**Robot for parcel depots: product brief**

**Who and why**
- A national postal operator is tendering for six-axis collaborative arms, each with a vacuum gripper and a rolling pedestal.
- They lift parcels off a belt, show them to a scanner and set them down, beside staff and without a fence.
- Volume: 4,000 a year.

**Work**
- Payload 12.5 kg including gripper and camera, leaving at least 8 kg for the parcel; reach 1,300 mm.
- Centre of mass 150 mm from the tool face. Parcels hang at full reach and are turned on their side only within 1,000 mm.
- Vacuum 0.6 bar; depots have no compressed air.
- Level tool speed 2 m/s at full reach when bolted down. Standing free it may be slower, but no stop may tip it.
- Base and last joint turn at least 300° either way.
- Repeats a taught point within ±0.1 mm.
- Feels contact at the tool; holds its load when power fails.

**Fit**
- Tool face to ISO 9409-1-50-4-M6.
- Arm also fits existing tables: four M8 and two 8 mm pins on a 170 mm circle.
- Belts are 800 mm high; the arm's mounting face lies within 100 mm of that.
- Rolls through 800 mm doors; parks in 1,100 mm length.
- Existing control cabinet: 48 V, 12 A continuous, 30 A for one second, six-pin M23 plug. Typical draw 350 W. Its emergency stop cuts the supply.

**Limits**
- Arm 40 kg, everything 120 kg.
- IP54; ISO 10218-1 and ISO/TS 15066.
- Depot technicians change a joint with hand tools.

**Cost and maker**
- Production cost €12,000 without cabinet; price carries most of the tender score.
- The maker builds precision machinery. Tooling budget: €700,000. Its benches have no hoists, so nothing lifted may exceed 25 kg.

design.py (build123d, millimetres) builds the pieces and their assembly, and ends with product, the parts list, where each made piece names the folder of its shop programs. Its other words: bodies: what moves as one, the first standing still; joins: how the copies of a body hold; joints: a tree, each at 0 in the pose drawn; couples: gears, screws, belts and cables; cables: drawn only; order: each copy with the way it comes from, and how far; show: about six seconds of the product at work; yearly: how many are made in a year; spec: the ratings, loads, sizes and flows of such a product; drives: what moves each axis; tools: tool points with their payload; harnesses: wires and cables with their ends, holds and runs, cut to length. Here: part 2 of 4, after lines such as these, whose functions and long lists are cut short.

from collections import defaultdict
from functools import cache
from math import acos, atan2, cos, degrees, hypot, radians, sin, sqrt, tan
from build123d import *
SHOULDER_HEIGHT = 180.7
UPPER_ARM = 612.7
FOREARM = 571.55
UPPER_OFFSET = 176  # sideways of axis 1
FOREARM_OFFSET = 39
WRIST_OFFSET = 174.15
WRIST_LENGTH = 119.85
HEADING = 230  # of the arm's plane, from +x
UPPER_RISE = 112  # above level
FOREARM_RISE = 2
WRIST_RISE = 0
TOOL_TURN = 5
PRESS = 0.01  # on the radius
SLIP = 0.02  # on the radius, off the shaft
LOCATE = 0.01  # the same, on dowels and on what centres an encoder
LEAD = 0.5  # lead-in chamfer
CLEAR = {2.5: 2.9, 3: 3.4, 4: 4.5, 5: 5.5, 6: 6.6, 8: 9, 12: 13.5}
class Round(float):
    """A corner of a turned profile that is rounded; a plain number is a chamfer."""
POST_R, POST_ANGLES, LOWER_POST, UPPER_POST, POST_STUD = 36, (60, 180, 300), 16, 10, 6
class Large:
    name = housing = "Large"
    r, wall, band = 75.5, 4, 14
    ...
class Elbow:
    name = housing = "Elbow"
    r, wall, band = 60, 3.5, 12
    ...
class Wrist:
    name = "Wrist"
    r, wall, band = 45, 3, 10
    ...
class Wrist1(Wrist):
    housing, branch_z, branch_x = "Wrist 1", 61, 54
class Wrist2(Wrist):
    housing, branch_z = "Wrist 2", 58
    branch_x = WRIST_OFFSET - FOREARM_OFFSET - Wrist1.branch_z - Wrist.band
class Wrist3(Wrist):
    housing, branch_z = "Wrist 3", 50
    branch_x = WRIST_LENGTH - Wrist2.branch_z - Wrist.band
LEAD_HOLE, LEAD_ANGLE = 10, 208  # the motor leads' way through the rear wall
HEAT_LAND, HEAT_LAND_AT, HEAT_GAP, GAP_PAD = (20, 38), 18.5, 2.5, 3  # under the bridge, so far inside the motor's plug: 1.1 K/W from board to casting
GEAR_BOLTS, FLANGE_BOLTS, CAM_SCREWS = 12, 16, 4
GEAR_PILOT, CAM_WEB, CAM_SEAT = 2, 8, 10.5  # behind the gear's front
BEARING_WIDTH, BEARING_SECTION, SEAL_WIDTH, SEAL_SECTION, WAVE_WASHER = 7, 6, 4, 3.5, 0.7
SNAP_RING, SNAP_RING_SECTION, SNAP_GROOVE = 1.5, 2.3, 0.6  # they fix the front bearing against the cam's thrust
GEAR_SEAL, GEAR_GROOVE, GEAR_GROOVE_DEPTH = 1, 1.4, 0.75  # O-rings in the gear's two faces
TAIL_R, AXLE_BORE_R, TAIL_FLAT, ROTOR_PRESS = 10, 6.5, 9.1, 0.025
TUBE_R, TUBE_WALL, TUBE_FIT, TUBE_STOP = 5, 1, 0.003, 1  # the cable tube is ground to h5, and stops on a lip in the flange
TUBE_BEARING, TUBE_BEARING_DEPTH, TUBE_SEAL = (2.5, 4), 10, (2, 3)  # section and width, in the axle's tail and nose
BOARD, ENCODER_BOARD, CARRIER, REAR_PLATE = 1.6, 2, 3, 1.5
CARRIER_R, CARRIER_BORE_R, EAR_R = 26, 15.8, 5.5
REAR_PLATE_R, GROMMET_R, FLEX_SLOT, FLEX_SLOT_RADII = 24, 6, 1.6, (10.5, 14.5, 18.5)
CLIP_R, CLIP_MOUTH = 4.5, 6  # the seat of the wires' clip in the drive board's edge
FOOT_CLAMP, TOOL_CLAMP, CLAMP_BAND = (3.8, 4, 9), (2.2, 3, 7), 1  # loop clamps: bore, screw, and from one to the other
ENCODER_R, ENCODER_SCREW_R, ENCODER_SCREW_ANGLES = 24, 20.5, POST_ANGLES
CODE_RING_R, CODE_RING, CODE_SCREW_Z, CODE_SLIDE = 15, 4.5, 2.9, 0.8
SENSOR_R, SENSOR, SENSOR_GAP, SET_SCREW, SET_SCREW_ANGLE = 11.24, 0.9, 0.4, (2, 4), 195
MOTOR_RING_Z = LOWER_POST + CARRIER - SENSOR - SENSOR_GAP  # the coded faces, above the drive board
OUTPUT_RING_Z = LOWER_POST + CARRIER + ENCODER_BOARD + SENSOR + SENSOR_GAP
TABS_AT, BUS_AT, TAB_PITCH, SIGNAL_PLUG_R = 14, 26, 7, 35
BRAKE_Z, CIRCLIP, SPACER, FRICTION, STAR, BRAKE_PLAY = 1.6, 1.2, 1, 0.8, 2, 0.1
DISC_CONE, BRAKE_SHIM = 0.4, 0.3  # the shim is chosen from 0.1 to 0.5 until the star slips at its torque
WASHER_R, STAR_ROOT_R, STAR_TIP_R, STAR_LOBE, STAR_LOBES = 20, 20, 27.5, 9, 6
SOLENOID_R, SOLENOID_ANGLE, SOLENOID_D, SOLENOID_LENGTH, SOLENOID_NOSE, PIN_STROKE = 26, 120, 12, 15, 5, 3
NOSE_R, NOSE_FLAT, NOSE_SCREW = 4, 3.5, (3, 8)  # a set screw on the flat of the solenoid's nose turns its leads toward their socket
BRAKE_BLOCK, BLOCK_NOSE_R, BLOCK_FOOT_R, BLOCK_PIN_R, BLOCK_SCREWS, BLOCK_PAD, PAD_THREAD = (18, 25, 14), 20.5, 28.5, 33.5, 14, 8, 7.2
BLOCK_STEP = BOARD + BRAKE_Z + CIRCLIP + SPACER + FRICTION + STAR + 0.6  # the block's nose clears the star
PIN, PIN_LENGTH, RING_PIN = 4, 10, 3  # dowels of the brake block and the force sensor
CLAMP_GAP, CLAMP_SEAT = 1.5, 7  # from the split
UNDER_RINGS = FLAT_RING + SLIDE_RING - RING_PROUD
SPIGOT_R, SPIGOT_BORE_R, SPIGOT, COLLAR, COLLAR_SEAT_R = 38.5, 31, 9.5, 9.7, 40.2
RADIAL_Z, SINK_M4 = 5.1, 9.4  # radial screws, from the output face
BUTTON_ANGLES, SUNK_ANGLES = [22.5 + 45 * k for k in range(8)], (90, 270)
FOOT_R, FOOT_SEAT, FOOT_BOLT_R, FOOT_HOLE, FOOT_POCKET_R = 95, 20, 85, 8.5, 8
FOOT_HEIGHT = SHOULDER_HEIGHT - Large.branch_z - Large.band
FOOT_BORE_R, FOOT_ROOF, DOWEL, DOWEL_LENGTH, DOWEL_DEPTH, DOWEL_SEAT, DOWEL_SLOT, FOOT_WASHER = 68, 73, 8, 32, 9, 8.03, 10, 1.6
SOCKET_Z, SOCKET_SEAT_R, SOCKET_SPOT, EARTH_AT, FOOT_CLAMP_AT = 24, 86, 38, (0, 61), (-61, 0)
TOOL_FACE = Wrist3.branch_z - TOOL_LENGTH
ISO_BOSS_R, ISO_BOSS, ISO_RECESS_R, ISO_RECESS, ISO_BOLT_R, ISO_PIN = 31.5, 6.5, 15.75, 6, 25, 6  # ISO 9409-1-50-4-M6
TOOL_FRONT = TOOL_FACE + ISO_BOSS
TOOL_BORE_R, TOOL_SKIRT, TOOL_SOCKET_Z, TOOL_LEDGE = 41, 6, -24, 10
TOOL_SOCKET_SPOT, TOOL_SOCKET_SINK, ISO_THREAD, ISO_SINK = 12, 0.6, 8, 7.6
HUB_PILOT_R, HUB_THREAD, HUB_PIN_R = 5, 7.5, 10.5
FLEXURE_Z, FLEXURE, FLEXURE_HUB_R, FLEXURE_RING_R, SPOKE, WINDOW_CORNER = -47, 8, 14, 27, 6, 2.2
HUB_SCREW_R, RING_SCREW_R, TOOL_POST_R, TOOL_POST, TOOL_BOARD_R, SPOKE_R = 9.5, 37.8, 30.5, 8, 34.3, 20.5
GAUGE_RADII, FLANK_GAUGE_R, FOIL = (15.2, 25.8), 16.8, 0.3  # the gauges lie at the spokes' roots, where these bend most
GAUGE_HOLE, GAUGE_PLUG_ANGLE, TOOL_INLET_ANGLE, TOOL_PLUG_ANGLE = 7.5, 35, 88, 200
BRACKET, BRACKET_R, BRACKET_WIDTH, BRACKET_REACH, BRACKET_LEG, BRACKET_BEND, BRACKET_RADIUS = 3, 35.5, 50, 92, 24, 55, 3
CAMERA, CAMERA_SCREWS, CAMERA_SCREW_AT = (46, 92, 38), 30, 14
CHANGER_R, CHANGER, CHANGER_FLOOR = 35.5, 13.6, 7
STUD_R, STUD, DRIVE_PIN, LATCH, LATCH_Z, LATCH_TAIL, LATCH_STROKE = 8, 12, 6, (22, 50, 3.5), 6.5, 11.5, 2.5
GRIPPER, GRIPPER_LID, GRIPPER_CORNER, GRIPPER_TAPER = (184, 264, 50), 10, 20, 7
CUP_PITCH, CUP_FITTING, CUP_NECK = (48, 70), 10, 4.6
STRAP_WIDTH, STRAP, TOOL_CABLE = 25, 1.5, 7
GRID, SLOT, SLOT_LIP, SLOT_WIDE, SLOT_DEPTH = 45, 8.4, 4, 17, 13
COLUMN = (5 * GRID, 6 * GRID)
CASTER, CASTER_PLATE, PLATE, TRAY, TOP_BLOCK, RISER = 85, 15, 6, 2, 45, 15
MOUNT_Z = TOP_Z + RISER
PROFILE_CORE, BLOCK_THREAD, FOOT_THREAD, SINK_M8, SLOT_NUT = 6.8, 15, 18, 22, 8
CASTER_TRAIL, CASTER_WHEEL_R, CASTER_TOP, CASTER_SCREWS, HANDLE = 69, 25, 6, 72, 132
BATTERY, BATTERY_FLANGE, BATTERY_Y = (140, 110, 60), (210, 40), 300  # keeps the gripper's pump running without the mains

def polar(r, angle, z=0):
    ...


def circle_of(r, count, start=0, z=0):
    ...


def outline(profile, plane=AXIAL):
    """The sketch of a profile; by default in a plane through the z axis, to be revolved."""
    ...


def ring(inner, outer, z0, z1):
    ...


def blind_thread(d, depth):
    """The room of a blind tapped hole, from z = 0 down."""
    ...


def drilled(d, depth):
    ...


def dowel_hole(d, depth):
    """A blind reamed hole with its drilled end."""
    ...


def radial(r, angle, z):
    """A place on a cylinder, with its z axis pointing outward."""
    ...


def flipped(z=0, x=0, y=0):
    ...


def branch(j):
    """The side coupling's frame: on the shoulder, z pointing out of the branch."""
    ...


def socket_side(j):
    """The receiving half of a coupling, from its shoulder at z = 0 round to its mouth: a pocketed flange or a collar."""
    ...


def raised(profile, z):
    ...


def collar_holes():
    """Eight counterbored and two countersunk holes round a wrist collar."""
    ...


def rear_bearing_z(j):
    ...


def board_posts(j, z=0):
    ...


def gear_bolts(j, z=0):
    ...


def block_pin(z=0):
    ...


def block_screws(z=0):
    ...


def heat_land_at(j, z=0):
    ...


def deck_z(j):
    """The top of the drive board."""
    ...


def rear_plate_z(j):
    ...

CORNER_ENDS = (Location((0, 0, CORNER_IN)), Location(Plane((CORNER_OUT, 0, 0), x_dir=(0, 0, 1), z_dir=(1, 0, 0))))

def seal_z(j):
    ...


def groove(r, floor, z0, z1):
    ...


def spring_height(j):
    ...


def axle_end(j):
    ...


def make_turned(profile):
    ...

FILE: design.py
def star_outline():
    lobe = [(sqrt(STAR_ROOT_R**2 - (STAR_LOBE / 2) ** 2), -STAR_LOBE / 2, Round(2)), (STAR_TIP_R, -STAR_LOBE / 2, Round(1)), (STAR_TIP_R, STAR_LOBE / 2, Round(1))]
    lobe.append((lobe[0][0], STAR_LOBE / 2, Round(2)))
    return [p for k in range(STAR_LOBES) for p in swung(lobe, 360 * k / STAR_LOBES)]


def swung(points, angle):
    c, s = cos(radians(angle)), sin(radians(angle))
    return [(p[0] * c - p[1] * s, p[0] * s + p[1] * c, *p[2:]) for p in points]


def make_brake_star():
    with BuildPart() as star:
        extrude(outline(star_outline(), Plane.XY), STAR, dir=(0, 0, 1))
        Hole(TAIL_R + BRAKE_PLAY)
    return star.part


def make_friction_washer():
    with BuildPart() as washer:
        with BuildSketch():
            Circle(WASHER_R)
            Circle(TAIL_R + BRAKE_PLAY, mode=Mode.SUBTRACT)
        extrude(amount=FRICTION)
    return washer.part


def make_brake_spacer():
    with BuildPart() as spacer:
        with BuildSketch():
            Circle(WASHER_R)
        extrude(amount=SPACER)
        with BuildSketch():
            Circle(TAIL_R + BRAKE_PLAY)
            Rectangle(2 * TAIL_FLAT + 1.5 * BRAKE_PLAY, 2 * WASHER_R, mode=Mode.INTERSECT)
        extrude(amount=SPACER, mode=Mode.SUBTRACT)
    return spacer.part


def make_brake_spring(j):
    """Nested disc springs as fitted: the rim bears on the spacer, the bore on the shim under the circlip."""
    rim, bore, high = j.disc[0] / 2, TAIL_R + 0.2, spring_height(j)
    return make_turned([(bore, DISC_CONE), (rim - 0.5, 0), (rim, 0), (rim, high - DISC_CONE), (bore + 0.5, high), (bore, high)])


def make_circlip():
    with BuildPart() as clip:
        with BuildSketch():
            Circle(TAIL_R + 2.1)
            Circle(TAIL_R - 0.5, mode=Mode.SUBTRACT)
            with Locations((TAIL_R, 0)):
                Rectangle(8, 2.5, mode=Mode.SUBTRACT)
        extrude(amount=CIRCLIP)
    return clip.part


def spider_outline(r, ear):
    """A disc with an arm to each of the three posts."""
    end, side = POST_R + ear, r / cos(radians(15))
    arm = [(r, -EAR_R, Round(4)), (end, -EAR_R, Round(5)), (end, EAR_R, Round(5)), (r, EAR_R, Round(4)), *[(*polar(side, a)[:2], Round(r - 6)) for a in (45, 75)]]
    return [p for a in POST_ANGLES for p in swung(arm, a)]


def carrier_outline():
    """The spider, with a notch round the solenoid between two of its arms."""
    points, floor = spider_outline(CARRIER_R, 4.5), SOLENOID_R - SOLENOID_D / 2 - 0.7
    notch = swung([(CARRIER_R - 1, -7.5, Round(1.5)), (floor, -4, Round(3)), (floor, 4, Round(3)), (CARRIER_R - 1, 7.5, Round(1.5))], SOLENOID_ANGLE)
    return [*points[:4], *notch, *points[6:]]


def make_carrier():
    with BuildPart() as carrier:
        extrude(outline(carrier_outline(), Plane.XY), CARRIER, dir=(0, 0, 1))
        Hole(CARRIER_BORE_R)
        with PolarLocations(POST_R, len(POST_ANGLES), POST_ANGLES[0]):
            Hole(CLEAR[3] / 2)
        with Locations(*[polar(ENCODER_SCREW_R, a) for a in ENCODER_SCREW_ANGLES]):
            Hole(2.5 / 2)
    return carrier.part


def flexure_slots():
    """The rear plate's staggered slots: radius, start and sweep."""
    return [(r, a + 60 * (k + 1) + degrees(2.5 / r), 120 - degrees(5 / r)) for k, r in enumerate(FLEX_SLOT_RADII) for a in (0, 120, 240) if (k, a) != (2, 0)]


def rear_plate_outline():
    return spider_outline(REAR_PLATE_R, 3.8)


def make_rear_plate():
    with BuildPart() as plate:
        extrude(outline(rear_plate_outline(), Plane.XY), REAR_PLATE, dir=(0, 0, 1))
        Hole(GROMMET_R)
        with PolarLocations(POST_R, len(POST_ANGLES), POST_ANGLES[0]):
            Hole(CLEAR[3] / 2)
        with BuildSketch():
            for r, start, sweep_angle in flexure_slots():
                SlotArc(Edge.make_circle(r, start_angle=start, end_angle=start + sweep_angle), FLEX_SLOT)
        extrude(amount=REAR_PLATE, mode=Mode.SUBTRACT)
    return plate.part


def make_grommet(bore_r, seat_r, sheet):
    lip = 1.2 * seat_r
    return make_turned([(bore_r, -1.2, Round(1)), (lip, -1.2, 0.4), *groove(lip, seat_r, 0, sheet), (lip, sheet + 1.2, 0.4), (bore_r, sheet + 1.2, Round(1))])


def clip_bore(j):
    return 3.5 if j.teeth else 2


def clip_x(j):
    """The clip is closed round the wires outside the joint, and pushed from the cap's side into its seat in the board's edge."""
    return drive_board_r(j) - CLIP_R + 0.2


def make_clip(j):
    return make_grommet(clip_bore(j) / 2, CLIP_R, BOARD)


def loop_place(clamp):
    """The middle of a loop clamp's eye, with z along the wires."""
    bore, _, reach = clamp
    return Location((reach, 0, bore / 2 + CLAMP_BAND), (-90, 0, 0))


def make_loop_clamp(clamp):
    bore, d, reach = clamp
    with BuildPart() as loop:
        with Locations((-d, 0)):
            Box(reach + d, 2 * d, 2 * CLAMP_BAND, align=(Align.MIN, Align.CENTER, Align.MIN))
        Hole(CLEAR[d] / 2)
        with Locations(loop_place(clamp)):
            Cylinder(bore / 2 + CLAMP_BAND, 2 * d)
            Hole(bore / 2)
    return loop.part


def nose_screw_at(y):
    """A place on the axis of the solenoid's set screw in the brake block, with z outward."""
    return Location((SOLENOID_R, y, (BLOCK_STEP + BRAKE_BLOCK[2]) / 2), (-90, 0, 0))


def make_brake_block():
    """It stands on the housing, through a window in the board, and holds the solenoid's nose close over the star."""
    deep, wide, high = BRAKE_BLOCK
    back = BLOCK_NOSE_R + deep
    with BuildPart() as block:
        extrude(outline([(BLOCK_FOOT_R, 0), (back, 0), (back, high), (BLOCK_NOSE_R, high), (BLOCK_NOSE_R, BLOCK_STEP), (BLOCK_FOOT_R, BLOCK_STEP)], Plane.XZ), wide / 2, both=True)
        with Locations((SOLENOID_R, 0)):
            Hole(NOSE_R)
        with BuildSketch(Plane(nose_screw_at(0))):
            Circle(NOSE_SCREW[0] / 2)
        extrude(amount=wide, mode=Mode.SUBTRACT)
        with Locations((BLOCK_PIN_R, 0)):
            Hole(PIN / 2 - PRESS)
            with GridLocations(0, BLOCK_SCREWS, 1, 2):
                Hole(CLEAR[4] / 2)
    return block.part


def make_solenoid():
    """Tubular, with its flatted nose down and its spring's cap on top."""
    can, nose = SOLENOID_LENGTH - 5.5, NOSE_R - SLIP
    with BuildPart() as solenoid:
        revolve(outline([(2.03, -SOLENOID_NOSE), (nose, -SOLENOID_NOSE, 0.3), (nose, 0), (SOLENOID_D / 2, 0), (SOLENOID_D / 2, can, 0.4), (3.5, can), (3.5, SOLENOID_LENGTH, 0.4),
                         (0, SOLENOID_LENGTH), (0, 8), (3.03, 8), (3.03, 5 - PIN_STROKE), (2.03, 5 - PIN_STROKE)]))
        with Locations((0, NOSE_FLAT)):
            Box(2 * NOSE_R, NOSE_R, SOLENOID_NOSE, align=(Align.CENTER, Align.MIN, Align.MAX), mode=Mode.SUBTRACT)
    return solenoid.part


def make_brake_pin():
    """Drawn pulled in, as it is while the arm has power."""
    tip = BLOCK_STEP + 0.4 - BRAKE_BLOCK[2]
    return make_turned([(0, tip), (2, tip, 0.4), (2, 5), (3, 5), (3, 8), (0, 8)])


# ================================================================ circuit boards
def drive_board_r(j):
    return j.r - j.wall - 1.5


def plug_r(j):
    return drive_board_r(j) - 6.5


def tab_angle(j):
    return round(degrees(TABS_AT / plug_r(j)))


def bus_angle(j):
    return round(degrees(BUS_AT / plug_r(j)))


def make_drive_board(j):
    with BuildPart() as board:
        with BuildSketch():
            Circle(drive_board_r(j))
            Circle(TAIL_R + 1.5, mode=Mode.SUBTRACT)
            with Locations((clip_x(j), 0)):
                Circle(CLIP_R, mode=Mode.SUBTRACT)
                Rectangle(2 * CLIP_R, CLIP_MOUTH, align=(Align.MIN, Align.CENTER), mode=Mode.SUBTRACT)
            with PolarLocations(BLOCK_FOOT_R - 0.5, 1, SOLENOID_ANGLE):  # the brake block's window; a wrist's is open to the edge
                RectangleRounded(11 if j.teeth else 20, BRAKE_BLOCK[1] + 1, 1, align=(Align.MIN, Align.CENTER), mode=Mode.SUBTRACT)
            with PolarLocations(j.lead_r + 15, 1, LEAD_ANGLE):
                SlotCenterToCenter(30, LEAD_HOLE, mode=Mode.SUBTRACT)
            with Locations(*board_posts(j)):
                Circle(1.6, mode=Mode.SUBTRACT)
        extrude(amount=BOARD)
    return board.part


def make_encoder_board():
    with BuildPart() as board:
        with BuildSketch():
            Circle(ENCODER_R)
            Circle(TUBE_R + 1, mode=Mode.SUBTRACT)
            with Locations(polar(SOLENOID_R, SOLENOID_ANGLE)):
                Circle(SOLENOID_D / 2 + 1, mode=Mode.SUBTRACT)
            with Locations(*[polar(ENCODER_SCREW_R, a) for a in ENCODER_SCREW_ANGLES]):
                Circle(1.35, mode=Mode.SUBTRACT)
        extrude(amount=ENCODER_BOARD)
    return board.part


def make_tool_board():
    with BuildPart() as board:
        with BuildSketch():
            Circle(TOOL_BOARD_R)
            Circle(FLEXURE_HUB_R - 0.5, mode=Mode.SUBTRACT)
            with PolarLocations(TOOL_POST_R, 3, 60):
                Circle(1.6, mode=Mode.SUBTRACT)
            with PolarLocations(SPOKE_R, 3):
                Circle(GAUGE_HOLE / 2, mode=Mode.SUBTRACT)
        extrude(amount=BOARD)
    return board.part


# ================================================================ tool flange
def tool_body_profile():
    seat, back = FLEXURE_Z + FLEXURE, -Wrist.band
    return [(TOOL_BORE_R, TOOL_FRONT, LEAD), (Wrist.r, TOOL_FRONT, 2.5), (Wrist.r, back, 0.3), *raised(socket_side(Wrist), back), (Wrist.mouth_r, back - 4), (TOOL_BORE_R, back - 4),
            (TOOL_BORE_R, seat + TOOL_LEDGE), (Wrist.mouth_r, seat + TOOL_LEDGE), (Wrist.mouth_r, seat), (TOOL_BORE_R, seat)]


def make_tool_body():
    with BuildPart() as body:
        revolve(outline(tool_body_profile()))
        with Locations((0, 0, -Wrist.band)):
            add(collar_holes(), mode=Mode.SUBTRACT)
        with Locations(*circle_of(RING_SCREW_R, 6, 30, FLEXURE_Z + FLEXURE + TOOL_LEDGE / 2)):
            Cylinder(3 / 2, TOOL_LEDGE, mode=Mode.SUBTRACT)
        with Locations((RING_SCREW_R, 0, FLEXURE_Z + FLEXURE + TOOL_LEDGE / 2)):
            Cylinder(RING_PIN / 2 + LOCATE, TOOL_LEDGE, mode=Mode.SUBTRACT)
        with Locations(radial(Wrist.r, 180, TOOL_SOCKET_Z)):
            Hole(8 / 2, 5)  # M8 x 1
            Hole(TOOL_SOCKET_SPOT / 2, TOOL_SOCKET_SINK)
    return body.part


def flexure_windows():
    """The three windows between hub, ring and spokes."""
    with BuildSketch() as windows:
        Circle(FLEXURE_RING_R)
        Circle(FLEXURE_HUB_R, mode=Mode.SUBTRACT)
        with PolarLocations(SPOKE_R, 3):
            Rectangle(FLEXURE_RING_R, SPOKE, mode=Mode.SUBTRACT)
        fillet(windows.vertices(), WINDOW_CORNER)
    return windows.sketch


def flexure_profile():
    return [(HUB_PILOT_R, 0, LEAD), (TOOL_BORE_R - SLIP, 0, 0.3), (TOOL_BORE_R - SLIP, FLEXURE, LEAD), (HUB_PILOT_R, FLEXURE, 0.3)]


def make_flexure():
    """The force sensor's spring body."""
    with BuildPart() as flexure:
        revolve(outline(flexure_profile()))
        extrude(flexure_windows(), FLEXURE, mode=Mode.SUBTRACT)
        for r, count, start, d in ((HUB_SCREW_R, 6, 30, CLEAR[4]), (RING_SCREW_R, 6, 30, CLEAR[3]), (TOOL_POST_R, 3, 60, 3),
                                   (HUB_PIN_R, 3, 60, PIN + 2 * LOCATE), (RING_SCREW_R, 1, 0, RING_PIN - 2 * PRESS)):
            with PolarLocations(r, count, start):
                Hole(d / 2)
    return flexure.part


def tool_plate_profile():
    rim, groove, back = TOOL_BORE_R - 0.3, TOOL_BORE_R - 1.2, TOOL_FRONT + TOOL_SKIRT
    return [(0, TOOL_FACE + ISO_RECESS), (ISO_RECESS_R, TOOL_FACE + ISO_RECESS), (ISO_RECESS_R, TOOL_FACE, 1), (ISO_BOSS_R, TOOL_FACE, 1), (ISO_BOSS_R, TOOL_FRONT), (rim, TOOL_FRONT, 0.3),
            (rim, back - 4), (groove, back - 4), (groove, back - 2), (rim, back - 2), (rim, back, LEAD), (ISO_BOSS_R, back), (ISO_BOSS_R, FLEXURE_Z - 3, LEAD), (FLEXURE_HUB_R, FLEXURE_Z - 3),
            (FLEXURE_HUB_R, FLEXURE_Z, 0.3), (HUB_PILOT_R - SLIP, FLEXURE_Z), (HUB_PILOT_R - SLIP, FLEXURE_Z + 3, LEAD), (0, FLEXURE_Z + 3)]


def make_tool_plate():
    with BuildPart() as plate:
        revolve(outline(tool_plate_profile()))
        with Locations(*[flipped(TOOL_FACE, x, y) for x, y, _ in circle_of(ISO_BOLT_R, 4, 45)]):
            add(blind_thread(6, ISO_THREAD), mode=Mode.SUBTRACT)
            CounterSinkHole(6 / 2, ISO_SINK / 2, ISO_THREAD, 90)
        with Locations(flipped(TOOL_FACE, -ISO_BOLT_R)):
            add(dowel_hole(ISO_PIN, ISO_PIN + 0.5), mode=Mode.SUBTRACT)
        with Locations(*circle_of(HUB_PIN_R, 3, 60, FLEXURE_Z)):
            add(dowel_hole(PIN - 2 * PRESS, PIN_LENGTH / 2), mode=Mode.SUBTRACT)
        with Locations(*circle_of(HUB_SCREW_R, 6, 30, FLEXURE_Z)):
            add(blind_thread(4, HUB_THREAD), mode=Mode.SUBTRACT)
    return plate.part


def make_o_ring(bore, cord):
    with BuildPart() as seal:
        Torus((bore + cord) / 2, cord / 2)
    return seal.part


def make_gauge():
    """A foil saddle with four silicon gauges: those at the two ends of a spoke's top read axial bending, those on its flanks sideways bending."""
    with BuildPart() as gauge:
        with Locations((SPOKE_R, 0, FOIL / 2)):
            Box(GAUGE_RADII[1] - GAUGE_RADII[0], SPOKE - 2, FOIL)
        with Locations(*[(r, 0, FOIL) for r in GAUGE_RADII]):
            Box(2, 2, 2 * FOIL)
        with Locations((FLANK_GAUGE_R, 0, FOIL)):
            Box(2.6, SPOKE + 2 * FOIL, FLEXURE / 2 + 1.5, align=(Align.CENTER, Align.CENTER, Align.MAX))
        with Locations((SPOKE_R, 0, -FLEXURE / 2)):
            Box(FLEXURE_RING_R, SPOKE, FLEXURE, mode=Mode.SUBTRACT)
    return gauge.part


def make_socket(thread, reach, flats, nose, length, pins):
    """A round panel socket: threaded shank, hexagon and coupling nose with its contacts."""
    with BuildPart() as socket:
        revolve(outline([(0, -reach), (thread / 2, -reach), (thread / 2, 0), (nose / 2 + 0.3, 0), (nose / 2, length, 0.4), (nose / 2 - 1, length), (nose / 2 - 1, length - 1), (0, length - 1)]))
        with BuildSketch():
            RegularPolygon(flats / 2, 6, major_radius=False)
        extrude(amount=length / 4)
        with Locations((0, 0, length - 1)), PolarLocations(nose / 4, pins):
            Hole(nose / 20, length / 3)
    return socket.part


def make_socket_cap():
    """Pushed over the nose of the tool socket while that is not in use."""
    return make_turned([(4, 2), (5.3, 2), (5, 9, Round(2)), (0, 9), (0, 7.5), (4, 7.5)])


# ================================================================ changer, gripper, camera and straps; z points away from the tool face
def bracket_leg():
    """The frame of the camera bracket's bent leg: on its outer face, at the end of the bend."""
    bend = Location((BRACKET_REACH, 0, BRACKET + BRACKET_RADIUS), (0, -BRACKET_BEND, 0))
    return bend * Pos(0, 0, -BRACKET - BRACKET_RADIUS)


def bracket_outline(end):
    half = BRACKET_WIDTH / 2
    return [(-BRACKET_R, -BRACKET_R, Round(BRACKET_R - 1)), (12, -BRACKET_R, Round(30)), (50, -half, Round(30)), (end, -half), (end, half), (50, half, Round(30)), (12, BRACKET_R, Round(30)),
            (-BRACKET_R, BRACKET_R, Round(BRACKET_R - 1))]


def bracket_holes():
    return [*[(x, y, CLEAR[6]) for x, y, _ in circle_of(ISO_BOLT_R, 4, 45)], (ISO_BOLT_R, 0, ISO_PIN + 0.5), (0, 0, 2 * ISO_RECESS_R + 0.5)]


def make_camera_bracket():
    with BuildPart() as bracket:
        extrude(outline(bracket_outline(BRACKET_REACH), Plane.XY), BRACKET, dir=(0, 0, 1))
        revolve(bracket.faces().sort_by(Axis.X)[-1], Axis((BRACKET_REACH, 0, BRACKET + BRACKET_RADIUS), (0, -1, 0)), BRACKET_BEND)
        with BuildSketch(Plane(bracket_leg())):
            Rectangle(BRACKET_LEG, BRACKET_WIDTH, align=(Align.MIN, Align.CENTER))
            with Locations((CAMERA_SCREW_AT, 0)), GridLocations(0, CAMERA_SCREWS, 1, 2):
                Circle(CLEAR[4] / 2, mode=Mode.SUBTRACT)
        extrude(amount=BRACKET)
        for x, y, d in bracket_holes():
            with Locations((x, y)):
                Hole(d / 2)
    return bracket.part


def make_camera():
    """Its mounting side lies on z = 0; the lenses look along +x."""
    deep, wide, high = CAMERA
    with BuildPart() as camera:
        Box(deep, wide, high, align=(Align.CENTER, Align.CENTER, Align.MIN))
        fillet(camera.edges().filter_by(Axis.Y), 7)
        chamfer(camera.faces().filter_by(Axis.Y).edges(), 2.5)
        with GridLocations(0, CAMERA_SCREWS, 1, 2):
            Hole(4 / 2, 8)
        with Locations(*[Location((deep / 2, y, high / 2), (0, 90, 0)) for y in (-30, -12, 12, 30)]):
            Hole(5, 1)
        with Locations((0, -wide / 2, high / 2), (0, wide / 2, high / 2)):
            Box(18, 4, 12, mode=Mode.SUBTRACT)
    return camera.part


def make_changer():
    with BuildPart() as changer:
        revolve(outline([(0, -BRACKET - 3), (ISO_RECESS_R - SLIP, -BRACKET - 3, LEAD), (ISO_RECESS_R - SLIP, 0), (CHANGER_R, 0), (CHANGER_R, CHANGER, 1),
                         (STUD_R + SLIP, CHANGER, LEAD), (STUD_R + SLIP, CHANGER - STUD - 0.5), (0, CHANGER - STUD - 0.5)]))
        with Locations(*circle_of(ISO_BOLT_R, 4, 45, CHANGER)):
            CounterBoreHole(CLEAR[6] / 2, 5.5, CHANGER - CHANGER_FLOOR)
        with Locations((ISO_BOLT_R, 0)):
            Hole(ISO_PIN / 2 + SLIP, 6)
        with Locations(*circle_of(ISO_BOLT_R, 2, 0, CHANGER)):
            Hole(DRIVE_PIN / 2 + SLIP, DRIVE_PIN + 0.5)
        with Locations((0, -LATCH_TAIL - LATCH_STROKE, LATCH_Z - 0.1)):
            Box(LATCH[0] + 0.1, 2 * CHANGER_R, LATCH[2] + 0.1, align=(Align.CENTER, Align.MIN, Align.MIN), mode=Mode.SUBTRACT)
    return changer.part


def make_latch():
    """The changer's own spring holds this slide in the groove of the tool's stud; its end is the release button."""
    with BuildPart() as latch:
        with BuildSketch(Plane.XY.offset(LATCH_Z)):
            with Locations((0, -LATCH_TAIL)):
                RectangleRounded(*LATCH[:2], 3, align=(Align.CENTER, Align.MIN))
            with Locations((0, LATCH_STROKE)):
                Circle(STUD_R + 0.4, mode=Mode.SUBTRACT)
        extrude(amount=LATCH[2])
    return latch.part


def make_gripper_coupling():
    """The gripper's metal tool-side plate: a grooved stud with a lead-in cone, and two drive pins."""
    tip, neck, back = CHANGER - STUD, STUD_R + 0.4 - LATCH_STROKE, CHANGER + GRIPPER_LID
    with BuildPart() as coupling:
        revolve(outline([(0, tip), (STUD_R, tip, LATCH_STROKE), *groove(STUD_R, neck, LATCH_Z, LATCH_Z + LATCH[2] + 0.3), (STUD_R, CHANGER), (CHANGER_R, CHANGER), (CHANGER_R, back), (0, back)]))
        with Locations(*circle_of(ISO_BOLT_R, 2, 0, CHANGER - DRIVE_PIN)):
            add(make_dowel(DRIVE_PIN, 2 * DRIVE_PIN))
    return coupling.part


def make_gripper_lid():
    wide, long, _ = GRIPPER
    with BuildPart() as lid:
        with BuildSketch(Plane.XY.offset(CHANGER)):
            RectangleRounded(wide, long, GRIPPER_CORNER)
        extrude(amount=GRIPPER_LID)
        fillet(lid.faces().sort_by(Axis.Z)[0].edges(), 7)
        Hole(CHANGER_R)
    return lid.part


def cup_places():
    return [(CUP_PITCH[0] * (i - 1.5), CUP_PITCH[1] * (k - 1.5), CHANGER + GRIPPER_LID + GRIPPER[2]) for i in range(4) for k in range(4)]


def make_gripper_body():
    wide, long, high = GRIPPER
    with BuildPart() as body:
        for z, inset in ((0, 0), (high, GRIPPER_TAPER)):
            with BuildSketch(Plane.XY.offset(CHANGER + GRIPPER_LID + z)):
                RectangleRounded(wide - 2 * inset, long - 2 * inset, GRIPPER_CORNER - inset)
        loft()
        fillet(body.faces().sort_by(Axis.Z)[-1].edges(), 2)
        with Locations(*cup_places()):
            Hole(9.7 / 2, 8)  # G1/8
    return body.part

def make_cup_fitting():
    barb = CUP_FITTING + CUP_NECK
    with BuildPart() as fitting:
        revolve(outline([(0, -6), (9.7 / 2, -6), (9.7 / 2, 1), (4, 1), (4, barb), (5, barb), (3.5, barb + 2.5), (0, barb + 2.5)]))
        with BuildSketch():
            RegularPolygon(8, 6, major_radius=False)
        extrude(amount=CUP_FITTING)
        Hole(2)
    return fitting.part


def make_cup():
    outside = [(9, 0), (9, 4), (17, 9), (12, 14), (21, 21), (21, 22)]
    inside = [(19.5, 22), (9.5, 14), (14.3, 9), (7, CUP_NECK), (3.85, CUP_NECK), (3.85, 0)]
    return make_turned(outside + inside)


def strap_reach(r):
    """From a tube's axis to the two cables under its straps."""
    return r + TOOL_CABLE / 2 + 0.3


def make_wrap():
    with BuildPart() as wrap:
        with BuildSketch():
            Ellipse(9, 12)
            SlotOverall(2 * TOOL_CABLE + 1, TOOL_CABLE + 1, rotation=90, mode=Mode.SUBTRACT)
        extrude(amount=STRAP_WIDTH / 2, both=True)
    return wrap.part


def make_strap(r):
    with BuildPart() as strap:
        for grow, mode in ((STRAP, Mode.ADD), (0, Mode.SUBTRACT)):
            top, side = strap_reach(r) + TOOL_CABLE / 2 + 0.3 + grow, TOOL_CABLE + grow / 3
            lean = degrees(atan2(side, top) + acos((r + grow) / hypot(top, side)))
            with BuildSketch():
                Circle(r + grow)
                Polygon(polar(r + grow - 0.01, -lean)[:2], (top, -side), (top, side), polar(r + grow - 0.01, lean)[:2], align=None)
            extrude(amount=STRAP_WIDTH / 2, both=True, mode=mode)
    return strap.part


# ================================================================ pedestal
def profile_outline():
    """The 45 x 90 slotted profile: one slot in each narrow side, two in each wide one."""
    points = []
    for angle, out, across, slots in ((0, GRID / 2, GRID, (-GRID / 2, GRID / 2)), (90, GRID, GRID / 2, (0,)), (180, GRID / 2, GRID, (-GRID / 2, GRID / 2)), (270, GRID, GRID / 2, (0,))):
        half = [(0, SLOT / 2), (SLOT_LIP, SLOT / 2), (SLOT_LIP, SLOT_WIDE / 2), (SLOT_DEPTH - 4, SLOT_WIDE / 2), (SLOT_DEPTH, SLOT_WIDE / 2 - 4)]
        side = [(out - deep, at + y) for at in slots for deep, y in [*[(d, -y) for d, y in half], *half[::-1]]]
        points += swung([*side, (out, across, Round(2))], angle)
    return points


def profile_voids():
    """The middle chamber and the four corner chambers."""
    arm = [(GRID / 2 - 3, -11, Round(1)), (GRID / 2 - 3, 11, Round(1)), (12, 11), (7, 15.5)]
    middle = [*arm, (-7, 15.5), (-12, 11), *swung(arm, 180), (7, -15.5), (12, -11)]
    return [middle, *[[(sx * (GRID / 2 - a), sy * (GRID - b), Round(1)) for a, b in ((3, 3), (11, 3), (11, 11), (3, 11))] for sx in (-1, 1) for sy in (-1, 1)]]


def make_profile(length):
    with BuildPart() as beam:
        extrude(outline(profile_outline(), Plane.XY), length / 2, both=True)
        for void in profile_voids():
            extrude(outline(void, Plane.XY), length / 2, both=True, mode=Mode.SUBTRACT)
        with GridLocations(0, GRID, 1, 2):
            Hole(PROFILE_CORE / 2)
    return beam.part


def grid_holes(xs, ys):
    return [(GRID * x, GRID * y) for x in xs for y in ys]


def grid_outline(*points):
    return [(GRID * x, GRID * y, Round(5)) for x, y in points]


# a joining plate: its outline and its holes, on the profiles' grid
FRONT_PLATE = grid_outline((-2.5, -3), (2.5, -3), (2.5, 0), (-2.5, 0)), grid_holes((-2, -1, 0, 1, 2), (-0.5,)) + grid_holes((-2, 2), (-1.5, -2.5))
SIDE_PLATE = grid_outline((-3, -3), (3, -3), (3, 0), (-3, 0)), grid_holes((-2.5, -1.5, -0.5, 0.5, 1.5, 2.5), (-0.5,)) + grid_holes((-2.5, -1.5, 1.5, 2.5), (-1.5, -2.5))
GUSSET = grid_outline((0.5, 0), (4.5, 0), (4.5, 2), (3, 4), (0.5, 4)), grid_holes((1, 2, 3, 4), (0.5, 1.5)) + grid_holes((1.5, 2.5), (2.5, 3.5))
CORNER_PLATE = grid_outline((-0.5, -0.5), (2.5, -0.5), (2.5, 0.5), (0.5, 2.5), (-0.5, 2.5)), grid_holes((1, 2), (0,)) + grid_holes((0,), (1, 2))
ANCHOR_HOLES = grid_holes((1,), (1,))  # in each corner plate, for an M12 floor anchor with a nut on both sides
TRAY_PLATE = grid_outline((-2.5, -0.5), (2.5, -0.5), (2.5, 3.9), (-2.5, 3.9)), [(-HANDLE / 2, 0), (HANDLE / 2, 0)]
CASTER_OUTLINE = grid_outline((-1, -1), (1, -1), (1, 1), (-1, 1))
CASTER_HOLES = [(x * CASTER_SCREWS / 2, y * CASTER_SCREWS / 2) for x in (-1, 1) for y in (-1, 1)]
BATTERY_HOLES = grid_holes((-2, 2), (0,))


def plate_holes(plate, anchors=()):
    return [(x, y, CLEAR[d]) for d, places in ((8, plate[1]), (12, anchors)) for x, y in places]


def make_plate(plate, thickness=PLATE, anchors=()):
    with BuildPart() as piece:
        extrude(outline(plate[0], Plane.XY), thickness, dir=(0, 0, 1))
        for x, y, d in plate_holes(plate, anchors):
            with Locations((x, y)):
                Hole(d / 2)
    return piece.part


def make_caster_plate():
    with BuildPart() as plate:
        extrude(outline(CASTER_OUTLINE, Plane.XY), CASTER_PLATE, dir=(0, 0, 1))
        with Locations(*CASTER_HOLES):
            Hole(8 / 2)
        with Locations(flipped(0, -GRID / 2), flipped(0, GRID / 2)):
            CounterSinkHole(CLEAR[8] / 2, SINK_M8 / 2, counter_sink_angle=90)
    return plate.part


def head_frames():
    """The column's four sides at its top edge, with y up and z outward: front, rear, right, left."""
    return [Location(Plane((x * COLUMN[0] / 2, y * COLUMN[1] / 2, 0), x_dir=(-y, x, 0), z_dir=(x, y, 0))) for x, y in ((0, -1), (0, 1), (1, 0), (-1, 0))]


def top_block_holes():
    return [side * Pos(x, y) for side, plate in zip(head_frames(), (FRONT_PLATE, FRONT_PLATE, SIDE_PLATE, SIDE_PLATE)) for x, y in plate[1] if y > -GRID]


def make_top_block():
    with BuildPart() as block:
        Box(*COLUMN, TOP_BLOCK, align=(Align.CENTER, Align.CENTER, Align.MAX))
        with Locations(*top_block_holes()):
            add(blind_thread(8, BLOCK_THREAD), mode=Mode.SUBTRACT)
        with PolarLocations(FOOT_BOLT_R, 4, 45):
            add(blind_thread(8, FOOT_THREAD), mode=Mode.SUBTRACT)
        with PolarLocations(FOOT_BOLT_R, 2):
            add(drilled(DOWEL - 2 * PRESS, DOWEL_DEPTH + 1), mode=Mode.SUBTRACT)
    return block.part


def riser_profile():
    return [(0, 0), (FOOT_R, 0, LEAD), (FOOT_R, RISER, LEAD), (0, RISER)]


def make_riser():
    """The foot's dowels pass through it into the top block; the faces that are clamped stay free of powder."""
    with BuildPart() as riser:
        revolve(outline(riser_profile()))
        with PolarLocations(FOOT_BOLT_R, 4, 45):
            Hole(CLEAR[8] / 2)
        with PolarLocations(FOOT_BOLT_R, 2):
            Hole(DOWEL_SEAT / 2)
    return riser.part


NUT_SECTION = [(-8, 0), (-8, -4), (-4, -SLOT_NUT), (4, -SLOT_NUT), (8, -4), (8, 0)]


def spring_ball():
    """It presses on the slot's floor, so that a nut stays where it is set."""
    return Pos(0, 0, SLOT_LIP - SLOT_DEPTH + 2) * Solid.make_sphere(2)


def make_slot_nut():
    """A bar with two M8 threads, one grid step apart; its top bears under the slot's lips."""
    with BuildPart() as nut:
        extrude(outline(NUT_SECTION, Plane.YZ), GRID / 2 + 10, both=True)
        add(spring_ball())
        with GridLocations(GRID, 0, 2, 1):
            Hole(8 / 2)
    return nut.part


def make_single_nut():
    with BuildPart() as nut:
        extrude(outline(NUT_SECTION, Plane.YZ), 10, both=True)
        Hole(8 / 2)
    return nut.part


def make_end_cap():
    with BuildPart() as cap:
        with BuildSketch():
            RectangleRounded(GRID, 2 * GRID, 2)
        extrude(amount=3)
        with BuildSketch():
            with GridLocations(0, GRID, 1, 2):
                Circle(PROFILE_CORE / 2 + 0.04)
        extrude(amount=-10)
    return cap.part


def make_caster_body():
    """A levelling caster's frame: top plate, swivel, the barrel round its foot with a window, and the fork behind."""
    with BuildPart() as body:
        revolve(outline([(33, 10), (43, 10, 2), (43, 50), (38, 76), (30, 76), (30, CASTER - CASTER_TOP), (0, CASTER - CASTER_TOP), (0, 68), (33, 68)]))
        with Locations((0, 0, CASTER - CASTER_TOP)):
            add(make_plate((CASTER_OUTLINE, CASTER_HOLES), CASTER_TOP))
        with BuildSketch(Plane.XZ.offset(20)):
            with Locations((0, 54)):
                RectangleRounded(58, 26, 10)
        extrude(amount=30, mode=Mode.SUBTRACT)
        for x in (-19, 14):
            extrude(outline([(35, 18), (CASTER_TRAIL + 10, 18, Round(9)), (CASTER_TRAIL + 10, 36, Round(9)), (35, 70)], Plane.YZ.offset(x)), 5, dir=(1, 0, 0))
        with Locations(Location((0, CASTER_TRAIL, CASTER_WHEEL_R + 3), (0, 90, 0))):
            Cylinder(4, 44)
    return body.part


def make_caster_wheel():
    return make_turned([(4, -13.5), (CASTER_WHEEL_R, -13.5, 2), (CASTER_WHEEL_R, 13.5, 2), (4, 13.5)])


def make_caster_foot():
    return make_turned([(0, 0), (32, 0, 2), (32, 14), (8, 20), (8, 68), (0, 68)])


def make_caster_dial():
    with BuildPart() as dial:
        revolve(outline(ring(8, 31, 56, 66)))
        with PolarLocations(33, 10):
            Hole(5, 70)
    return dial.part


def make_pump_battery():
    """It lies across the long beams; the gripper's line leaves it at the front, its supply comes in behind."""
    with BuildPart() as battery:
        Box(*BATTERY, align=(Align.CENTER, Align.CENTER, Align.MIN))
        fillet(battery.edges().filter_by(Axis.Z), 6)
        Box(*BATTERY_FLANGE, PLATE, align=(Align.CENTER, Align.CENTER, Align.MIN))
        with Locations(*BATTERY_HOLES):
            Hole(CLEAR[8] / 2)
    return battery.part


def make_handle():
    half = HANDLE / 2
    with BuildPart() as handle:
        arch = [(-half - 14, 0), (-half + 12, 0), (-half + 22, 32, Round(8)), (half - 22, 32, Round(8)), (half - 12, 0), (half + 14, 0), (half - 2, 48, Round(14)), (-half + 2, 48, Round(14))]
        extrude(outline(arch, Plane.XZ), 13, both=True)
        fillet([edge for edge in handle.faces().filter_by(Axis.Y).edges() if edge.center().Z > 1], 5)
        with Locations((-half, 0, 50), (half, 0, 50)):
            CounterBoreHole(CLEAR[8] / 2, 7.5, 50 - PLATE)
    return handle.part


# ================================================================ standard parts
CAP_HEAD = {2.5: (4.5, 2), 3: (5.5, 2.5), 4: (7, 3), 5: (8.5, 4), 6: (10, 5), 8: (13, 6)}  # diameter, key
BUTTON_HEAD = {2.5: (4.7, 1.5), 3: (5.7, 2), 4: (7.6, 2.5), 8: (14, 5)}


def make_screw(standard, d, length):
    if standard == "ISO4762":
        (head, key), top = CAP_HEAD[d], d
        side = [(d / 2, 0), (head / 2, 0), (head / 2, top, d / 10)]
    elif standard == "ISO4026":
        key, top, side = d / 2, 0, [(d / 2, 0)]
    elif standard == "ISO7380":
        (head, key), top = BUTTON_HEAD[d], 0.55 * d
        side = [(d / 2, 0), (head / 2, 0), (head / 2, top / 4), (0.42 * head, 0.7 * top), (0.65 * key, top)]
    else:
        key, top = BUTTON_HEAD[d][1], 0
        side = [(d / 2, -0.62 * d), (1.12 * d, 0)]
    with BuildPart() as screw:
        revolve(outline([(0, -length), (d / 2, -length, min(0.12 * d, 0.6)), *side, (0, top)]))
        with BuildSketch(Plane.XY.offset(top)):
            RegularPolygon(key / 2, 6, major_radius=False)
        extrude(amount=-0.4 * d, mode=Mode.SUBTRACT)
    return screw.part


def make_post(length):
    """A hexagon spacer, M3 stud below and M3 thread above."""
    with BuildPart() as post:
        with BuildSketch():
            RegularPolygon(5.5 / 2, 6, major_radius=False, rotation=30)
        extrude(amount=length)
        Cylinder(3 / 2, POST_STUD, align=(Align.CENTER, Align.CENTER, Align.MAX))
        with Locations((0, 0, length)):
            Hole(3 / 2, POST_STUD)
    return post.part


def make_dowel(d, length):
    return make_turned([(0, 0), (d / 2, 0, d / 10), (d / 2, length, d / 10), (0, length)])


# ================================================================ where the axes lie
def frame(origin, x, z):
    return Location(Plane(origin, x_dir=x, z_dir=z))


def point(place, *at):
    return [round(v, 3) for v in (place * Pos(*at)).position]


def way(place, *along):
    return [round(v, 6) for v in (place * Pos(*along)).position - place.position]


def rise(angle):
    return Vector(polar(cos(radians(angle)), HEADING, sin(radians(angle))))


UP, SIDE = Vector(0, 0, 1), Vector(polar(1, HEADING - 90))
SHOULDER_AT = Vector(0, 0, MOUNT_Z + SHOULDER_HEIGHT)
ELBOW_AT = SHOULDER_AT + rise(UPPER_RISE) * UPPER_ARM
WRIST_AT = ELBOW_AT + rise(FOREARM_RISE) * FOREARM


def module_frame(j, crossing, to_branch, to_cap):
    return frame(crossing - to_cap * j.branch_z, to_branch, to_cap)


# each axis: its module, the module's frame, the body of its housing and the body of its output
MODULES = {
    "base": (Large, module_frame(Large, SHOULDER_AT, SIDE, UP), "shoulder link", "frame"),
    "shoulder": (Large, module_frame(Large, SHOULDER_AT + SIDE * UPPER_OFFSET, rise(UPPER_RISE), SIDE), "upper arm", "shoulder link"),
    "elbow": (Elbow, module_frame(Elbow, ELBOW_AT + SIDE * UPPER_OFFSET, -rise(UPPER_RISE), SIDE), "upper arm", "forearm"),
    "wrist 1": (Wrist1, module_frame(Wrist1, WRIST_AT + SIDE * FOREARM_OFFSET, -rise(FOREARM_RISE), -SIDE), "forearm", "wrist 1 link"),
    "wrist 2": (Wrist2, module_frame(Wrist2, WRIST_AT + SIDE * WRIST_OFFSET, -SIDE, -rise(WRIST_RISE)), "wrist 1 link", "wrist 2 link"),
    "wrist 3": (Wrist3, module_frame(Wrist3, WRIST_AT + SIDE * WRIST_OFFSET + rise(WRIST_RISE) * WRIST_LENGTH, -rise(WRIST_RISE), rise(WRIST_RISE + 90)), "wrist 2 link", "tool flange"),
}
FOOT_AT = Pos(0, 0, MOUNT_Z)
FOOT_CLIP_AT = FOOT_AT * flipped(FOOT_ROOF, *FOOT_CLAMP_AT)
UPPER_AT = MODULES["shoulder"][1] * branch(Large) * Pos(0, 0, Large.band)
CORNER_AT = frame(ELBOW_AT + SIDE * FOREARM_OFFSET, rise(FOREARM_RISE), SIDE)
FOREARM_AT = CORNER_AT * CORNER_ENDS[1] * Pos(0, 0, Elbow.band)
TOOL_AT = MODULES["wrist 3"][1] * Rot(0, 0, -TOOL_TURN)
TOOL_CLIP_AT = TOOL_AT * Pos(polar(TOOL_POST_R, 300, FLEXURE_Z + FLEXURE + 2 * TOOL_POST + BOARD)) * Rot(0, 0, 100)
BRACKET_AT = TOOL_AT * Pos(0, 0, TOOL_FACE) * Rot(0, 180, 0)
CHANGER_AT = BRACKET_AT * Pos(0, 0, BRACKET)
FIRST_CUP = CHANGER_AT * Pos(cup_places()[0])
CAMERA_AT = BRACKET_AT * bracket_leg() * flipped(0, CAMERA_SCREW_AT)
# an output is clocked to the piece that it carries
OUTPUTS = {
    "base": FOOT_AT * Pos(0, 0, FOOT_HEIGHT + Large.band),
    "shoulder": MODULES["base"][1] * branch(Large) * Pos(0, 0, Large.band),
    "elbow": CORNER_AT * CORNER_ENDS[0] * Pos(0, 0, Elbow.band),
    "wrist 1": MODULES["wrist 2"][1] * branch(Wrist2) * Pos(0, 0, Wrist.band),
    "wrist 2": MODULES["wrist 3"][1] * branch(Wrist3) * Pos(0, 0, Wrist.band),
    "wrist 3": TOOL_AT,
}

# ================================================================ copies, joins and the order of assembly
PLACES, BODIES, JOINS, PARTS = defaultdict(list), defaultdict(list, frame=[]), [], defaultdict(dict)
SCREW_NAMES = {"ISO4762": "Cap screw", "ISO7380": "Button screw", "ISO10642": "Countersunk screw", "ISO4026": "Set screw"}
SCREWS = {}


def put(piece, body, *places):
    """Places copies of a piece on a body, and gives their names."""
    names = [f"{piece}-{len(PLACES[piece]) + k + 1}" for k in range(len(places))]
    PLACES[piece] += places
    BODIES[body] += names
    return names


def screw(standard, d, length):
    """The arm's screws come with a locking patch on the thread, the earth screw with a captive toothed washer"""
    name = f"{SCREW_NAMES[standard]} M{d}x{length}"
    SCREWS[name] = {"bought": f"{standard} M{d}x{length}"} | ({"finish": "blackened steel"} if d == 8 else {})
    return name


def join(first, others, how):
    JOINS.extend([first[0], other, how] for other in others)


def step(names, place, travel, along=(0, 0, 1)):
    """A step of the order: the copies come along an axis of a frame; with a negative travel, from its other side."""
    return {"put": names, "from": way(place, *[v if travel > 0 else -v for v in along]), "travel": abs(travel)}


def built_aside(name, steps, place, travel):
    return [{"group": name, "steps": steps}, step(["@" + name], place, travel)]


def build_module(axis):
    """One joint, from its bare housing to its rear plate."""
    j, at, case, output = MODULES[axis]
    out, rotor, size, got = OUTPUTS[axis], f"{axis} rotor", j.name, PARTS[axis]
    deck, shaft = at * Pos(0, 0, deck_z(j)), at * Rot(0, 0, SET_SCREW_ANGLE)

    def fit(role, piece, body, *places):
        got[role] = put(piece, body, *places)
        return got[role]

    def posts(z, r=POST_R, angles=POST_ANGLES):
        return [deck * Pos(polar(r, a, z)) for a in angles]

    def bearing(role, name, z):
        return fit(f"{role} inner", f"{name} inner ring", rotor, at * Pos(0, 0, z)) + fit(f"{role} outer", f"{name} outer ring", case, at * Pos(0, 0, z))

    def snap_ring(piece, body, z, grooved, travel):
        copy = put(f"{size} {piece} snap ring", body, at * Pos(0, 0, z))
        join(copy, got[grooved], "snap")
        return step(copy, at, travel)

    def code_ring(piece, body, place, seat_r):
        """Two steps: the ring is slid on; it is set to its gap and locked."""
        head = place * radial(seat_r + SET_SCREW[1], 0, CODE_SCREW_Z)
        return step(put(piece, body, place), at, 60), step(put(screw("ISO4026", *SET_SCREW), body, head), head, CODE_RING_R - seat_r + 1)

    steps = [{"put": fit("housing", f"{j.housing} housing", case, at)},
             step(fit("stator", f"{size} motor stator", case, at), at, -j.top),
             step(fit("wave washer", "Wave washer", case, at * Pos(0, 0, rear_bearing_z(j) + BEARING_WIDTH)), at, -j.top)]
    fixed_bearing = [{"put": fit("plate", f"{size} bearing plate", case, at)}, step(bearing("front", f"{size} front bearing", j.bearing_z), at, 30),
                     snap_ring("bore", case, j.bearing_z + BEARING_WIDTH, "plate", 10)]
    tail = at * Pos(0, 0, axle_end(j) - TUBE_BEARING_DEPTH)
    steps += built_aside(f"{axis} rotor set", [
        {"put": fit("axle", f"{size} motor axle", rotor, shaft)},
        step(put("Tube bearing inner ring", output, tail) + fit("tube bearing", "Tube bearing outer ring", rotor, tail), at, 20),
        step(fit("tube seal", "Tube seal", rotor, at * Pos(0, 0, j.gear_z + CAM_SEAT + LEAD)), at, -20),
        step(fit("rotor", f"{size} motor rotor", rotor, at), at, 80),
        step(bearing("rear", "Rear bearing", rear_bearing_z(j)), at, 50),
        *built_aside(f"{axis} fixed bearing", fixed_bearing, at, -60),
        snap_ring("shaft", rotor, j.bearing_z - SNAP_RING, "axle", -40)], at, -j.top)
    sunk = GEAR_GROOVE_DEPTH / 2
    gear = (fit("flexspline", f"{size} flexspline", case, at) + fit("roller outer", f"{size} crossed roller outer ring", case, at)
            + fit("output seal", f"{size} output seal", case, at * Pos(0, 0, j.roller_z)) + fit("roller inner", f"{size} crossed roller inner ring", output, out)
            + fit("spline", f"{size} circular spline", output, out) + fit("cam", f"{size} wave generator", rotor, shaft))
    sealed_gear = [{"put": gear}, step(put(f"{size} brim O-ring", case, at * Pos(0, 0, j.plate_z - sunk)), at, 10),
                   step(put(f"{size} flange O-ring", output, out * Pos(0, 0, j.gear_z + sunk)), at, -10)]
    steps += [step(fit("seal", f"{size} axle seal", case, at * Pos(0, 0, seal_z(j))), at, -j.top),
              *built_aside(f"{axis} gear", sealed_gear, at, -j.top),
              step(put(screw("ISO4762", j.bolt, j.gear_bolt), case, *[at * flipped(j.roller_z, x, y) for x, y, _ in gear_bolts(j)]), at, -70),
              step(put(screw("ISO4762", *j.cam_screw), rotor, *[shaft * flipped(j.gear_z + CAM_WEB, x, y) for x, y, _ in circle_of(j.cam_screw_r, CAM_SCREWS)]), at, -40)]
    steps += built_aside(f"{axis} output", [
        {"put": fit("flange", f"{size} output flange", output, out)},
        step(fit("tube", f"{size} cable tube", output, out), at, 20)], at, -j.top)
    steps += [step(put(screw("ISO4762", j.bolt, j.flange_bolt), output, *[out * flipped(j.web, x, y) for x, y, _ in circle_of(j.flange_bolt_r, FLANGE_BOLTS)]), at, -50),
              *([step(fit("pad", "Gap pad", case, at * heat_land_at(j, j.board_z - HEAT_GAP)), at, 80)] if j.teeth else []),
              step(fit("board", f"{size} drive board", case, at * Pos(0, 0, j.board_z)), at, 80),
              step(put(f"Post M3x{LOWER_POST}", case, *posts(0)), at, 80)]
    fit("clip", "Large cable clip" if j.teeth else "Wrist cable clip", case, at * Pos(clip_x(j), 0, j.board_z))
    z = BRAKE_Z
    stack = [("Circlip", CIRCLIP), ("Brake spacer", SPACER), ("Friction washer", FRICTION), ("Brake star", STAR), ("Friction washer", FRICTION), ("Brake spacer", SPACER),
             (f"{size} brake spring", spring_height(j)), ("Brake shim", BRAKE_SHIM), ("Circlip", CIRCLIP)]
    for piece, thickness in stack:
        body, turn = (f"{axis} brake star", SOLENOID_ANGLE + 180 / STAR_LOBES) if piece == "Brake star" else (rotor, SET_SCREW_ANGLE)
        copy = fit(piece.lower(), piece, body, deck * Pos(0, 0, z) * Rot(0, 0, turn))
        steps.append({"put": copy, "in_place": "opened"} if piece == "Circlip" else step(copy, at, 60))
        z += thickness
    shelf, block = deck * Pos(0, 0, LOWER_POST + CARRIER), at * Pos(0, 0, j.board_z) * Rot(0, 0, SOLENOID_ANGLE)
    solenoid, nose_screw = block * Pos(SOLENOID_R, 0, BRAKE_BLOCK[2]), block * nose_screw_at(NOSE_FLAT + NOSE_SCREW[1])
    steps += built_aside(f"{axis} brake set", [
        {"put": fit("block", "Brake block", case, block)},
        step(fit("dowel", "Dowel 4x10", case, at * Pos(block_pin(j.board_z - PIN_LENGTH / 2 + 0.5))), at, -20),
        step(fit("solenoid", "Brake solenoid", case, solenoid) + fit("pin", "Brake pin", f"{axis} brake pin", solenoid), at, 30),
        step(put(screw("ISO4026", *NOSE_SCREW), case, nose_screw), nose_screw, 12)], at, 60)
    slide_on, set_gap = code_ring("Motor encoder ring", rotor, shaft * flipped(deck_z(j) + MOTOR_RING_Z), TAIL_FLAT)
    steps += [step(put(screw("ISO4762", 4, 20), case, *[at * Pos(p) for p in block_screws(j.board_z + BRAKE_BLOCK[2])]), at, 50), slide_on]
    steps += built_aside(f"{axis} carrier set", [
        {"put": fit("carrier", "Encoder carrier", case, deck * Pos(0, 0, LOWER_POST))},
        step(fit("encoder", "Encoder board", case, shelf), at, 30),
        step(put(screw("ISO7380", 2.5, 5), case, *[shelf * Pos(polar(ENCODER_SCREW_R, a, ENCODER_BOARD)) for a in ENCODER_SCREW_ANGLES]), at, 30)], at, 60)
    plate = at * Pos(0, 0, rear_plate_z(j))
    steps += [step(put(f"Post M3x{UPPER_POST}", case, *posts(LOWER_POST + CARRIER)), at, 60), set_gap,
              *code_ring("Output encoder ring", output, shaft * Pos(0, 0, deck_z(j) + OUTPUT_RING_Z), TUBE_R - TUBE_FIT),
              step(fit("rear plate", "Rear plate", case, plate), at, 60)]
    on_plate = posts(LOWER_POST + CARRIER + UPPER_POST + REAR_PLATE)
    if j.cap_post_r > POST_R:
        steps.append(step(put(screw("ISO7380", 3, 6), case, *on_plate), at, 40))
        on_plate = posts(0, j.cap_post_r, j.cap_angles)
    steps += [step(fit("cap posts", f"Post M3x{j.cap_post}", case, *on_plate), at, 70), step(fit("grommet", f"{size} grommet", case, plate), at, 30)]
    # the stator is shrunk into the warm housing with retaining compound, which holds it when the joint runs hot
    for a, b in (("stator", "housing"), ("rotor", "axle"), ("tube bearing", "axle"), ("tube seal", "axle"), ("rear inner", "axle"), ("front inner", "axle"), ("seal", "plate"),
                 ("tube", "flange"), ("dowel", "block")):
        join(got[a], got[b], "press")
    join(got["housing"], got.get("pad", []), "glue")
    return steps


def close_coupling(j, shoulder, body, flanges):
    """Clamps or screws a coupling. shoulder: the receiving side's frame, z toward the entering side."""
    middle = shoulder * Pos(0, 0, j.band / 2)
    if j.teeth:
        sides = [middle, middle * Rot(0, 0, 180)]
        halves = put(f"{j.name} clamp half", body, *sides)
        steps = [step([half], side, j.r + 20, (0, 1, 0)) for half, side in zip(halves, sides)]
        seats = [(screw("ISO4762", *j.clamp_screw), side * Location((j.clamp_screw_r, CLAMP_SEAT, 0), (-90, 0, 0))) for side in sides]
        for half in halves:
            join([half], flanges, "clamp")
    else:
        steps, z = [], j.band - RADIAL_Z
        seats = [(screw("ISO10642", 4, 10), shoulder * radial(j.r - UNDER_RINGS - SINK_M4 / 2 + 1.12 * 4, a, z)) for a in SUNK_ANGLES]
        seats += [(screw("ISO7380", 4, 8), shoulder * radial(COLLAR_SEAT_R, a, z)) for a in BUTTON_ANGLES]
    steps += [step(put(piece, body, seat), seat, 40) for piece, seat in seats]
    return steps + [{"put": put(f"{j.name} {piece}", body, middle), "in_place": "opened"} for piece in ("slide ring", "flat ring")]


def build_tube(name, body, at, span, ends):
    """A tube with its two welded ends; gives the steps and the ends' names."""
    (first, first_end), (second, _) = ends
    tube = put(name, body, at * Pos(0, 0, first_end[-1]))
    near, far = put(first, body, at), put(second, body, at * flipped(span))
    join(tube, near + far, "weld")
    return built_aside(name.lower(), [{"put": tube}, step(near, at, -30), step(far, at, 30)], at, 40), near, far


def build_tool_flange():
    at, body = TOOL_AT, "tool flange"
    back = at * Pos(0, 0, FLEXURE_Z + FLEXURE)
    flexure, gauges = put("Sensor flexure", body, at * Pos(0, 0, FLEXURE_Z)), put("Strain gauge", body, *[back * Rot(0, 0, a) for a in (0, 120, 240)])
    ring_pin = put("Dowel 3x10", body, back * Pos(RING_SCREW_R, 0, -PIN_LENGTH / 2))
    hub_pins = put("Dowel 4x10", body, *[at * Pos(p) for p in circle_of(HUB_PIN_R, 3, 60, FLEXURE_Z - PIN_LENGTH / 2)])
    join(flexure, gauges, "glue")
    join(flexure, ring_pin, "press")
    join(["Tool plate-1"], hub_pins, "press")
    join(["Tool socket-1"], ["Tool socket cap-1"], "press")
    sensor = [{"put": flexure}, step(ring_pin, at, 20), step(gauges, at, 20),
              step(put(f"Post M3x{TOOL_POST}", body, *[back * Pos(p) for p in circle_of(TOOL_POST_R, 3, 60)]), at, 20),
              step(put("Tool board", body, back * Pos(0, 0, TOOL_POST)), at, 20),
              step(put(f"Post M3x{TOOL_POST}", body, TOOL_CLIP_AT * Pos(0, 0, -TOOL_POST)), at, 20),
              step(put("Tool cable clamp", body, TOOL_CLIP_AT), at, 20),
              step(put(screw("ISO7380", 3, 6), body, *[back * Pos(polar(TOOL_POST_R, a, TOOL_POST + BOARD)) for a in (60, 180)], TOOL_CLIP_AT * Pos(0, 0, 2 * CLAMP_BAND)), at, 20)]
    plate = [{"put": put("Tool plate", body, at)}, step(hub_pins, at, 20), step(put("Tool plate seal", body, at * Pos(0, 0, TOOL_FRONT + TOOL_SKIRT - 3)), at, 20)]
    socket = at * radial(Wrist.r - TOOL_SOCKET_SINK, 180, TOOL_SOCKET_Z)
    return [{"put": put("Tool body", body, at)}, *built_aside("force sensor", sensor, at, -60),
            step(put(screw("ISO4762", 3, 16), body, *[at * flipped(FLEXURE_Z, x, y) for x, y, _ in circle_of(RING_SCREW_R, 6, 30)]), at, -40),
            *built_aside("tool plate", plate, at, -40),
            step(put(screw("ISO4762", 4, 14), body, *[back * Pos(p) for p in circle_of(HUB_SCREW_R, 6, 30)]), at, 60),
            step(put("Tool socket", body, socket), socket, 20), step(put("Tool socket cap", body, socket), socket, 20)]
